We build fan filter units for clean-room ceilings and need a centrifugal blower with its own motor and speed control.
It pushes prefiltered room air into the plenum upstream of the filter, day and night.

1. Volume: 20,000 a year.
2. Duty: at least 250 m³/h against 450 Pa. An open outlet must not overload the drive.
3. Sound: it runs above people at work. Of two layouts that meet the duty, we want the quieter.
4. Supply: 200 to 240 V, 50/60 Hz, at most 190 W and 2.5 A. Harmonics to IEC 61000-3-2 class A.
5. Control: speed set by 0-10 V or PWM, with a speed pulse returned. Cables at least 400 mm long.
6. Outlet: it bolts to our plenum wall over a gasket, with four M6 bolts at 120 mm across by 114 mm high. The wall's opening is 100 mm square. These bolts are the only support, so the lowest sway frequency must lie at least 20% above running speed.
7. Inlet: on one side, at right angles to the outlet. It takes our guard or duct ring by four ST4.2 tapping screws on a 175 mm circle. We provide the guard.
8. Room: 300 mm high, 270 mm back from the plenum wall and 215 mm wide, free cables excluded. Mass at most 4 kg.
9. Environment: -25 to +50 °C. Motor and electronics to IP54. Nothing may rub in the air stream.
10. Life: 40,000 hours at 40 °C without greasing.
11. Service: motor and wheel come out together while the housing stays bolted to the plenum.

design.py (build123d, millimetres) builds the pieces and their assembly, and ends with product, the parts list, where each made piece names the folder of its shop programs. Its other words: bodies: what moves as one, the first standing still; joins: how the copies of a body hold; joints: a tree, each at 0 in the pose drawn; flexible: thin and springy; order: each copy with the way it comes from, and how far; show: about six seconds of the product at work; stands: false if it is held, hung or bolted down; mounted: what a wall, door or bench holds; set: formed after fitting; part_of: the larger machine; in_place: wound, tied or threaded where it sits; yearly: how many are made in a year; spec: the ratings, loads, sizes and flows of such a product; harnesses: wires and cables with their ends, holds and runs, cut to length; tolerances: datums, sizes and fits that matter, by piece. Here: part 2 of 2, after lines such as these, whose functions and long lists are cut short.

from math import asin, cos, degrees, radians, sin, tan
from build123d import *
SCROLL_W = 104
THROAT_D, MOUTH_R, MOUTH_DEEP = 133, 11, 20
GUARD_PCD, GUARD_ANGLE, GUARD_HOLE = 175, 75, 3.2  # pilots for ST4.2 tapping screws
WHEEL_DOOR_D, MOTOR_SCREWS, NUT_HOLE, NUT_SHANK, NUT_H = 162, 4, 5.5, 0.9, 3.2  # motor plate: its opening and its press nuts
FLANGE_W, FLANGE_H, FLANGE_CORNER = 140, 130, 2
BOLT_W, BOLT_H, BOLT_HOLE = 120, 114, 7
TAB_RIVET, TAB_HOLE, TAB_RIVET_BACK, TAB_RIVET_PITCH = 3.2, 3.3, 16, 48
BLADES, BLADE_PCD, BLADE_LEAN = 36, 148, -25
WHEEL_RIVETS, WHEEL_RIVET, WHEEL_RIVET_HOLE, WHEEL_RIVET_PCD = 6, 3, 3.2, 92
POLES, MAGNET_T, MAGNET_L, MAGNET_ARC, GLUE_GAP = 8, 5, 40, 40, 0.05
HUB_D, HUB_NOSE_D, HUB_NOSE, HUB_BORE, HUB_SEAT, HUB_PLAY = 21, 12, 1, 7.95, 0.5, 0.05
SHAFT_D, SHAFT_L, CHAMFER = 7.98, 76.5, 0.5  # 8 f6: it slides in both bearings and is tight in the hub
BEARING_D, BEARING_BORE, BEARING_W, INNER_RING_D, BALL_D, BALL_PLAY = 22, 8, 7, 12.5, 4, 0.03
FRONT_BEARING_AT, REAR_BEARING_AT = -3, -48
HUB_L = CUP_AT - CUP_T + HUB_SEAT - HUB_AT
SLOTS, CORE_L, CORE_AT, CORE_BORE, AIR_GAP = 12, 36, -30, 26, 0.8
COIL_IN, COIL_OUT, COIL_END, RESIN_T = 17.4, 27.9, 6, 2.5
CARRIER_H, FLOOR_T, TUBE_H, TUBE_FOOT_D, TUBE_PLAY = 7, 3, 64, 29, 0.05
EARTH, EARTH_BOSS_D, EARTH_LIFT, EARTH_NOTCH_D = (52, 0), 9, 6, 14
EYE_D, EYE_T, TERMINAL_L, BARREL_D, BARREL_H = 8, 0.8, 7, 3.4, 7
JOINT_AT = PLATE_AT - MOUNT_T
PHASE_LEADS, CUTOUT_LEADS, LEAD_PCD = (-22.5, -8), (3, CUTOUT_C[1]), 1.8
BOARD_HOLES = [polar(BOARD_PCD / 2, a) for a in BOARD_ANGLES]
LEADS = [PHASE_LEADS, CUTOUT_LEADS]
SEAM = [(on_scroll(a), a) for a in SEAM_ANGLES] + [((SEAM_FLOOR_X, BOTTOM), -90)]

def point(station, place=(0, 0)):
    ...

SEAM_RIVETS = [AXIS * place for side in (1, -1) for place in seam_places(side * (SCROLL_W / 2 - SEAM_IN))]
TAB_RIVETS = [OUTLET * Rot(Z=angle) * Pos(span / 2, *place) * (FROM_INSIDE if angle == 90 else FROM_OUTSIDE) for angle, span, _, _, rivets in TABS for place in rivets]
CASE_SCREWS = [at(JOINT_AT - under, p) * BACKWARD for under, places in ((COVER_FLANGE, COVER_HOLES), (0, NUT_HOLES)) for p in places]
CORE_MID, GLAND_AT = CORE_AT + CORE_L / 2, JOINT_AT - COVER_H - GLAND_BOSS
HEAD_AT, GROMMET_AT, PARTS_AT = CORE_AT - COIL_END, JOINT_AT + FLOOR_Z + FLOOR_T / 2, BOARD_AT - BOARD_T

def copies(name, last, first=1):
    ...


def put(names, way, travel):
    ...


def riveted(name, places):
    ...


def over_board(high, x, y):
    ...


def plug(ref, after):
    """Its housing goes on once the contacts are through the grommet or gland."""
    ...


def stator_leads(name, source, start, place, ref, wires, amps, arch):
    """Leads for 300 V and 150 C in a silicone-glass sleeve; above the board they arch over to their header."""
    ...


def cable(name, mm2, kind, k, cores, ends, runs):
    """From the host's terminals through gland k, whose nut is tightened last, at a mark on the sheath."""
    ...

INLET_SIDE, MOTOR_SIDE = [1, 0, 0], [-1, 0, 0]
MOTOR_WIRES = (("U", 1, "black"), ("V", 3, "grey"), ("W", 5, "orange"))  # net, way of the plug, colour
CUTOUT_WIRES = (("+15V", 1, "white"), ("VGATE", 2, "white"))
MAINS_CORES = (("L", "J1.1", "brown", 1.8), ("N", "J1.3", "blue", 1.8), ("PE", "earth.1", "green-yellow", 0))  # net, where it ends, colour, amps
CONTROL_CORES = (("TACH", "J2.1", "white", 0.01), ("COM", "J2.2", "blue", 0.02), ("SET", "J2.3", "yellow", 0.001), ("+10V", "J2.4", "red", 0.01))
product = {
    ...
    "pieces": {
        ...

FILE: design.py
        "Board washer": {"bought": "DIN137 M3"},
    },
    "bodies": {
        "frame": ["Wrap-1"],
        "wheel": ["Rotor cup-1", "Hub-1", "Shaft-1", "Drive disc-1", "End ring-1", "Preload spring-1", "Shim-1", "Shaft clip-1",
                  *copies("Blade", BLADES), *copies("Wheel rivet", WHEEL_RIVETS), *copies("Magnet", POLES), *copies("Bearing inner ring", 2)],
    },
    "joins": [
        *[[rivet, sheet, "stake"] for k, rivet in enumerate(copies("Seam rivet", len(SEAM_RIVETS))) for sheet in ("Wrap-1", "Inlet plate-1" if k < len(SEAM) else "Motor plate-1")],
        *[[rivet, sheet, "stake"] for rivet, wall in zip(copies("Flange rivet", len(TAB_RIVETS)), ("Motor plate-1", "Inlet plate-1", *["Wrap-1"] * 4)) for sheet in (wall, "Outlet flange-1")],
        *[[name, end, "stake"] for name in copies("Blade", BLADES) for end in ("Drive disc-1", "End ring-1")],
        *[[name, "Rotor cup-1", "glue"] for name in copies("Magnet", POLES)],
        *[[name, sheet, "stake"] for name in copies("Wheel rivet", WHEEL_RIVETS) for sheet in ("Drive disc-1", "Rotor cup-1")],
        *[[name, "Motor plate-1", "press"] for name in copies("Press nut", MOTOR_SCREWS)],
        ["Hub-1", "Rotor cup-1", "weld"],  # laser weld round the foot
        ["Shaft-1", "Hub-1", "press"],  # home on the crown, which lies on an anvil
        ["Stator core-1", "Stator carrier-1", "glue"],  # retaining compound, against the shoulder
        ["Tube cap-1", "Stator carrier-1", "press"],
        ["Warning label-1", "Electronics cover-1", "glue"],  # self-adhesive
        *[[name, "Stator carrier-1", "snap"] for name in copies("Circlip", 2)],
        *[[name, "Stator carrier-1", "glue"] for name in copies("Bearing outer ring", 2)],  # retaining compound, against creep
        ["Power module-1", "Control board-1", "solder"],
        ["Thermal pad-1", "Stator carrier-1", "glue"],  # self-adhesive
        *[["Winding-1", name, "glue"] for name in copies("Slot insulator", 2)],  # wound on and varnished
        *[["Encapsulation-1", name, "glue"] for name in ("Winding-1", "Thermal cut-out-1", *copies("Slot insulator", 2))],  # the resin sets on them
    ],
    "joints": [{"name": "spin", "type": "hinge", "on": "frame", "moves": "wheel", "at": point(0), "axis": MOTOR_SIDE}],
    "harnesses": [
        stator_leads("Motor", "Winding-1", HEAD_AT, PHASE_LEADS, "J3", MOTOR_WIRES, 0.72, [42, over_board(28, -23.5, -1)]),
        stator_leads("Cut-out", "Thermal cut-out-1", HEAD_AT - RESIN_T, CUTOUT_LEADS, "J4", CUTOUT_WIRES, 0.01, [35, over_board(21, -2, 20)]),
        cable("Mains", 0.75, "mains cable H05V2V2-F", 0, MAINS_CORES,
              {"J1": plug("J1", "Earth screw-1"),
               "earth": {"on": "Earth screw-1", "drawn": "Earth terminal-1", "by": "ring M4", "fitted_in_place": True,
                         "at": point(JOINT_AT - EARTH_LIFT - BARREL_H, (EARTH[0] - TERMINAL_L, EARTH[1])), "out": MOTOR_SIDE}},
              [["sheath end", 45, over_board(24, 28, -13), over_board(23, 39, -8), "J1"],  # bowed away from the hot inrush limiter
               ["sheath end", 75, over_board(14, 25, -14), over_board(18, 26, 1), "earth"]]),  # the longest core: it lets go last
        cable("Control", 0.34, "grey control cable, 300 V 105 C", 1, CONTROL_CORES, {"J2": plug("J2", "Earth screw-1")},
              [{"via": ["sheath end", 35, over_board(20, 39, 27), "J2"], "cover": "sleeve"}]),  # a second insulation in a room with mains parts
    ],
    "order": [
        {"put": ["Wrap-1"]},
        put("Inlet plate-1", INLET_SIDE, 30),
        {"group": "back", "steps": [{"put": ["Motor plate-1"]}, put(copies("Press nut", MOTOR_SCREWS), INLET_SIDE, 15)]},
        put("@back", MOTOR_SIDE, 30),
        *riveted("Seam rivet", SEAM_RIVETS),
        put("Outlet flange-1", [0, -1, 0], 40),
        *riveted("Flange rivet", TAB_RIVETS),
        {"group": "drum", "steps": [{"put": ["Drive disc-1"]}, put(copies("Blade", BLADES), INLET_SIDE, 20), put("End ring-1", INLET_SIDE, 20)]},
        {"group": "rotor", "steps": [
            {"put": ["Rotor cup-1"]},
            put("Hub-1", MOTOR_SIDE, 70),  # then the cup is painted
            put("Shaft-1", MOTOR_SIDE, 70),
            put("@drum", INLET_SIDE, 70),
            put(copies("Wheel rivet", WHEEL_RIVETS), INLET_SIDE, 70),
            put(copies("Magnet", POLES), MOTOR_SIDE, 70)]},  # a slotted mandrel spaces them until the glue sets; then balanced to G6.3 with clips on the blades as each needs; none drawn
        {"group": "stator", "steps": [
            {"put": ["Stator core-1"]},
            put("Slot insulator-1", INLET_SIDE, 25),
            put("Slot insulator-2", MOTOR_SIDE, 25),
            {"put": ["Winding-1"], "in_place": "wound"},  # the star point and the three leads are spliced on, insulated and laced to the rear head
            put("Thermal cut-out-1", MOTOR_SIDE, 15),
            {"put": ["Encapsulation-1"], "in_place": "poured"}]},
        {"group": "drive", "steps": [{"put": ["Control board-1"]}, put("Power module-1", INLET_SIDE, 15)]},
        {"group": "cover", "steps": [{"put": ["Electronics cover-1"]}, put("Warning label-1", MOTOR_SIDE, 20), put(copies("Cable gland", 2), MOTOR_SIDE, 20)]},  # then the cables are pushed in, and get their housings and ring
        {"group": "motor", "steps": [
            {"put": ["Stator carrier-1"]},
            put(copies("Lead grommet", len(LEADS)), MOTOR_SIDE, 20),
            put("@stator", INLET_SIDE, 55),  # its crimped leads go ahead through the grommets, one at a time
            put("Circlip-1", MOTOR_SIDE, 30),
            put("Circlip-2", INLET_SIDE, 30),
            put(["Bearing outer ring-1", "Bearing inner ring-1"], MOTOR_SIDE, 30),
            put(["Bearing outer ring-2", "Bearing inner ring-2"], INLET_SIDE, 20),
            put("@rotor", INLET_SIDE, 75),
            put("Preload spring-1", MOTOR_SIDE, 20),
            put("Shim-1", MOTOR_SIDE, 20),
            {"put": ["Shaft clip-1"], "path": [[0, -10, 0], [-20, 0, 0]]},
            put("Tube cap-1", MOTOR_SIDE, 20),
            put("Thermal pad-1", MOTOR_SIDE, 20),
            put("@drive", MOTOR_SIDE, 70),  # the stator's two plugs come up through its windows
            put(copies("Board washer", len(BOARD_HOLES)), MOTOR_SIDE, 40),
            put(copies("Board screw", len(BOARD_HOLES)), MOTOR_SIDE, 40),
            put("Cover seal-1", MOTOR_SIDE, 40),  # before the cables, on which the cover hangs
            put("Earth terminal-1", MOTOR_SIDE, 40),
            put(f"Lock washer-{len(CASE_SCREWS) + 1}", MOTOR_SIDE, 40),
            put("Earth screw-1", MOTOR_SIDE, 40),
            put("@cover", MOTOR_SIDE, 150),  # it slides down the connected cables, its glands' nuts loose
            put(copies("Lock washer", 4), MOTOR_SIDE, 70),
            put(copies("Case screw", 4), MOTOR_SIDE, 70)]},
        put("@motor", MOTOR_SIDE, 100),
        put(copies("Lock washer", len(CASE_SCREWS), 5), MOTOR_SIDE, 20),
        put(copies("Case screw", len(CASE_SCREWS), 5), MOTOR_SIDE, 20),
    ],
    "tolerances": {
        "Shaft": {"general": "ISO 2768-fH", "features": [{"at": [SHAFT_D / 2, 0, SHAFT_L / 2], "size": [-0.002, 0.007], "ra": 0.4}]},
        "Hub": {"general": "ISO 2768-fH", "features": [{"at": [0, 0, HUB_L / 2], "d": HUB_BORE, "size": "H7"}, {"at": [HUB_D / 2, 0, HUB_L / 2], "size": "h8"}]},
        "Stator carrier": {"general": "ISO 2768-mK", "features": [
            *[{"at": [0, 0, z + BEARING_W / 2 - JOINT_AT], "d": BEARING_D, "size": "H7", "ra": 0.8} for z in (REAR_BEARING_AT, FRONT_BEARING_AT)],
            {"at": [(CORE_BORE - TUBE_PLAY) / 2, 0, CORE_MID - JOINT_AT], "size": "h7"}]},
        "Stator core": {"features": [{"at": [0, 0, CORE_L / 2], "d": CORE_BORE, "size": "H10"}]},  # as punched: at most 0.08 off centre in an air gap of 0.8
    },
    "spec": {
        "volts": 230, "watts": 170, "rpm": 2880, "ip": 54, "grams": 3300, "range_c": [-25, 50], "celsius": [-25, 50],  # the ratings; as drawn it weighs 3.5 kg
        "mates": [["Outlet flange-1", f"holes {BOLT_W} x {BOLT_H}"], ["Inlet plate-1", f"PCD {GUARD_PCD}"]],
        "flows": [{"of": "air", "bar": 0.006, "in": point(SCROLL_W / 2 - MOUTH_R), "out": [0, TAB_RIVET_BACK, FLANGE_H / 2]}],
        "loads": [{"joint": "spin", "newton_metres": 0.56}],  # the most: at 2390 rpm with the outlet open; 170 W gives 0.47 at 2880
    },
    "show": [{"move": {"spin": 1440}, "seconds": 6, "steady": True}],
}
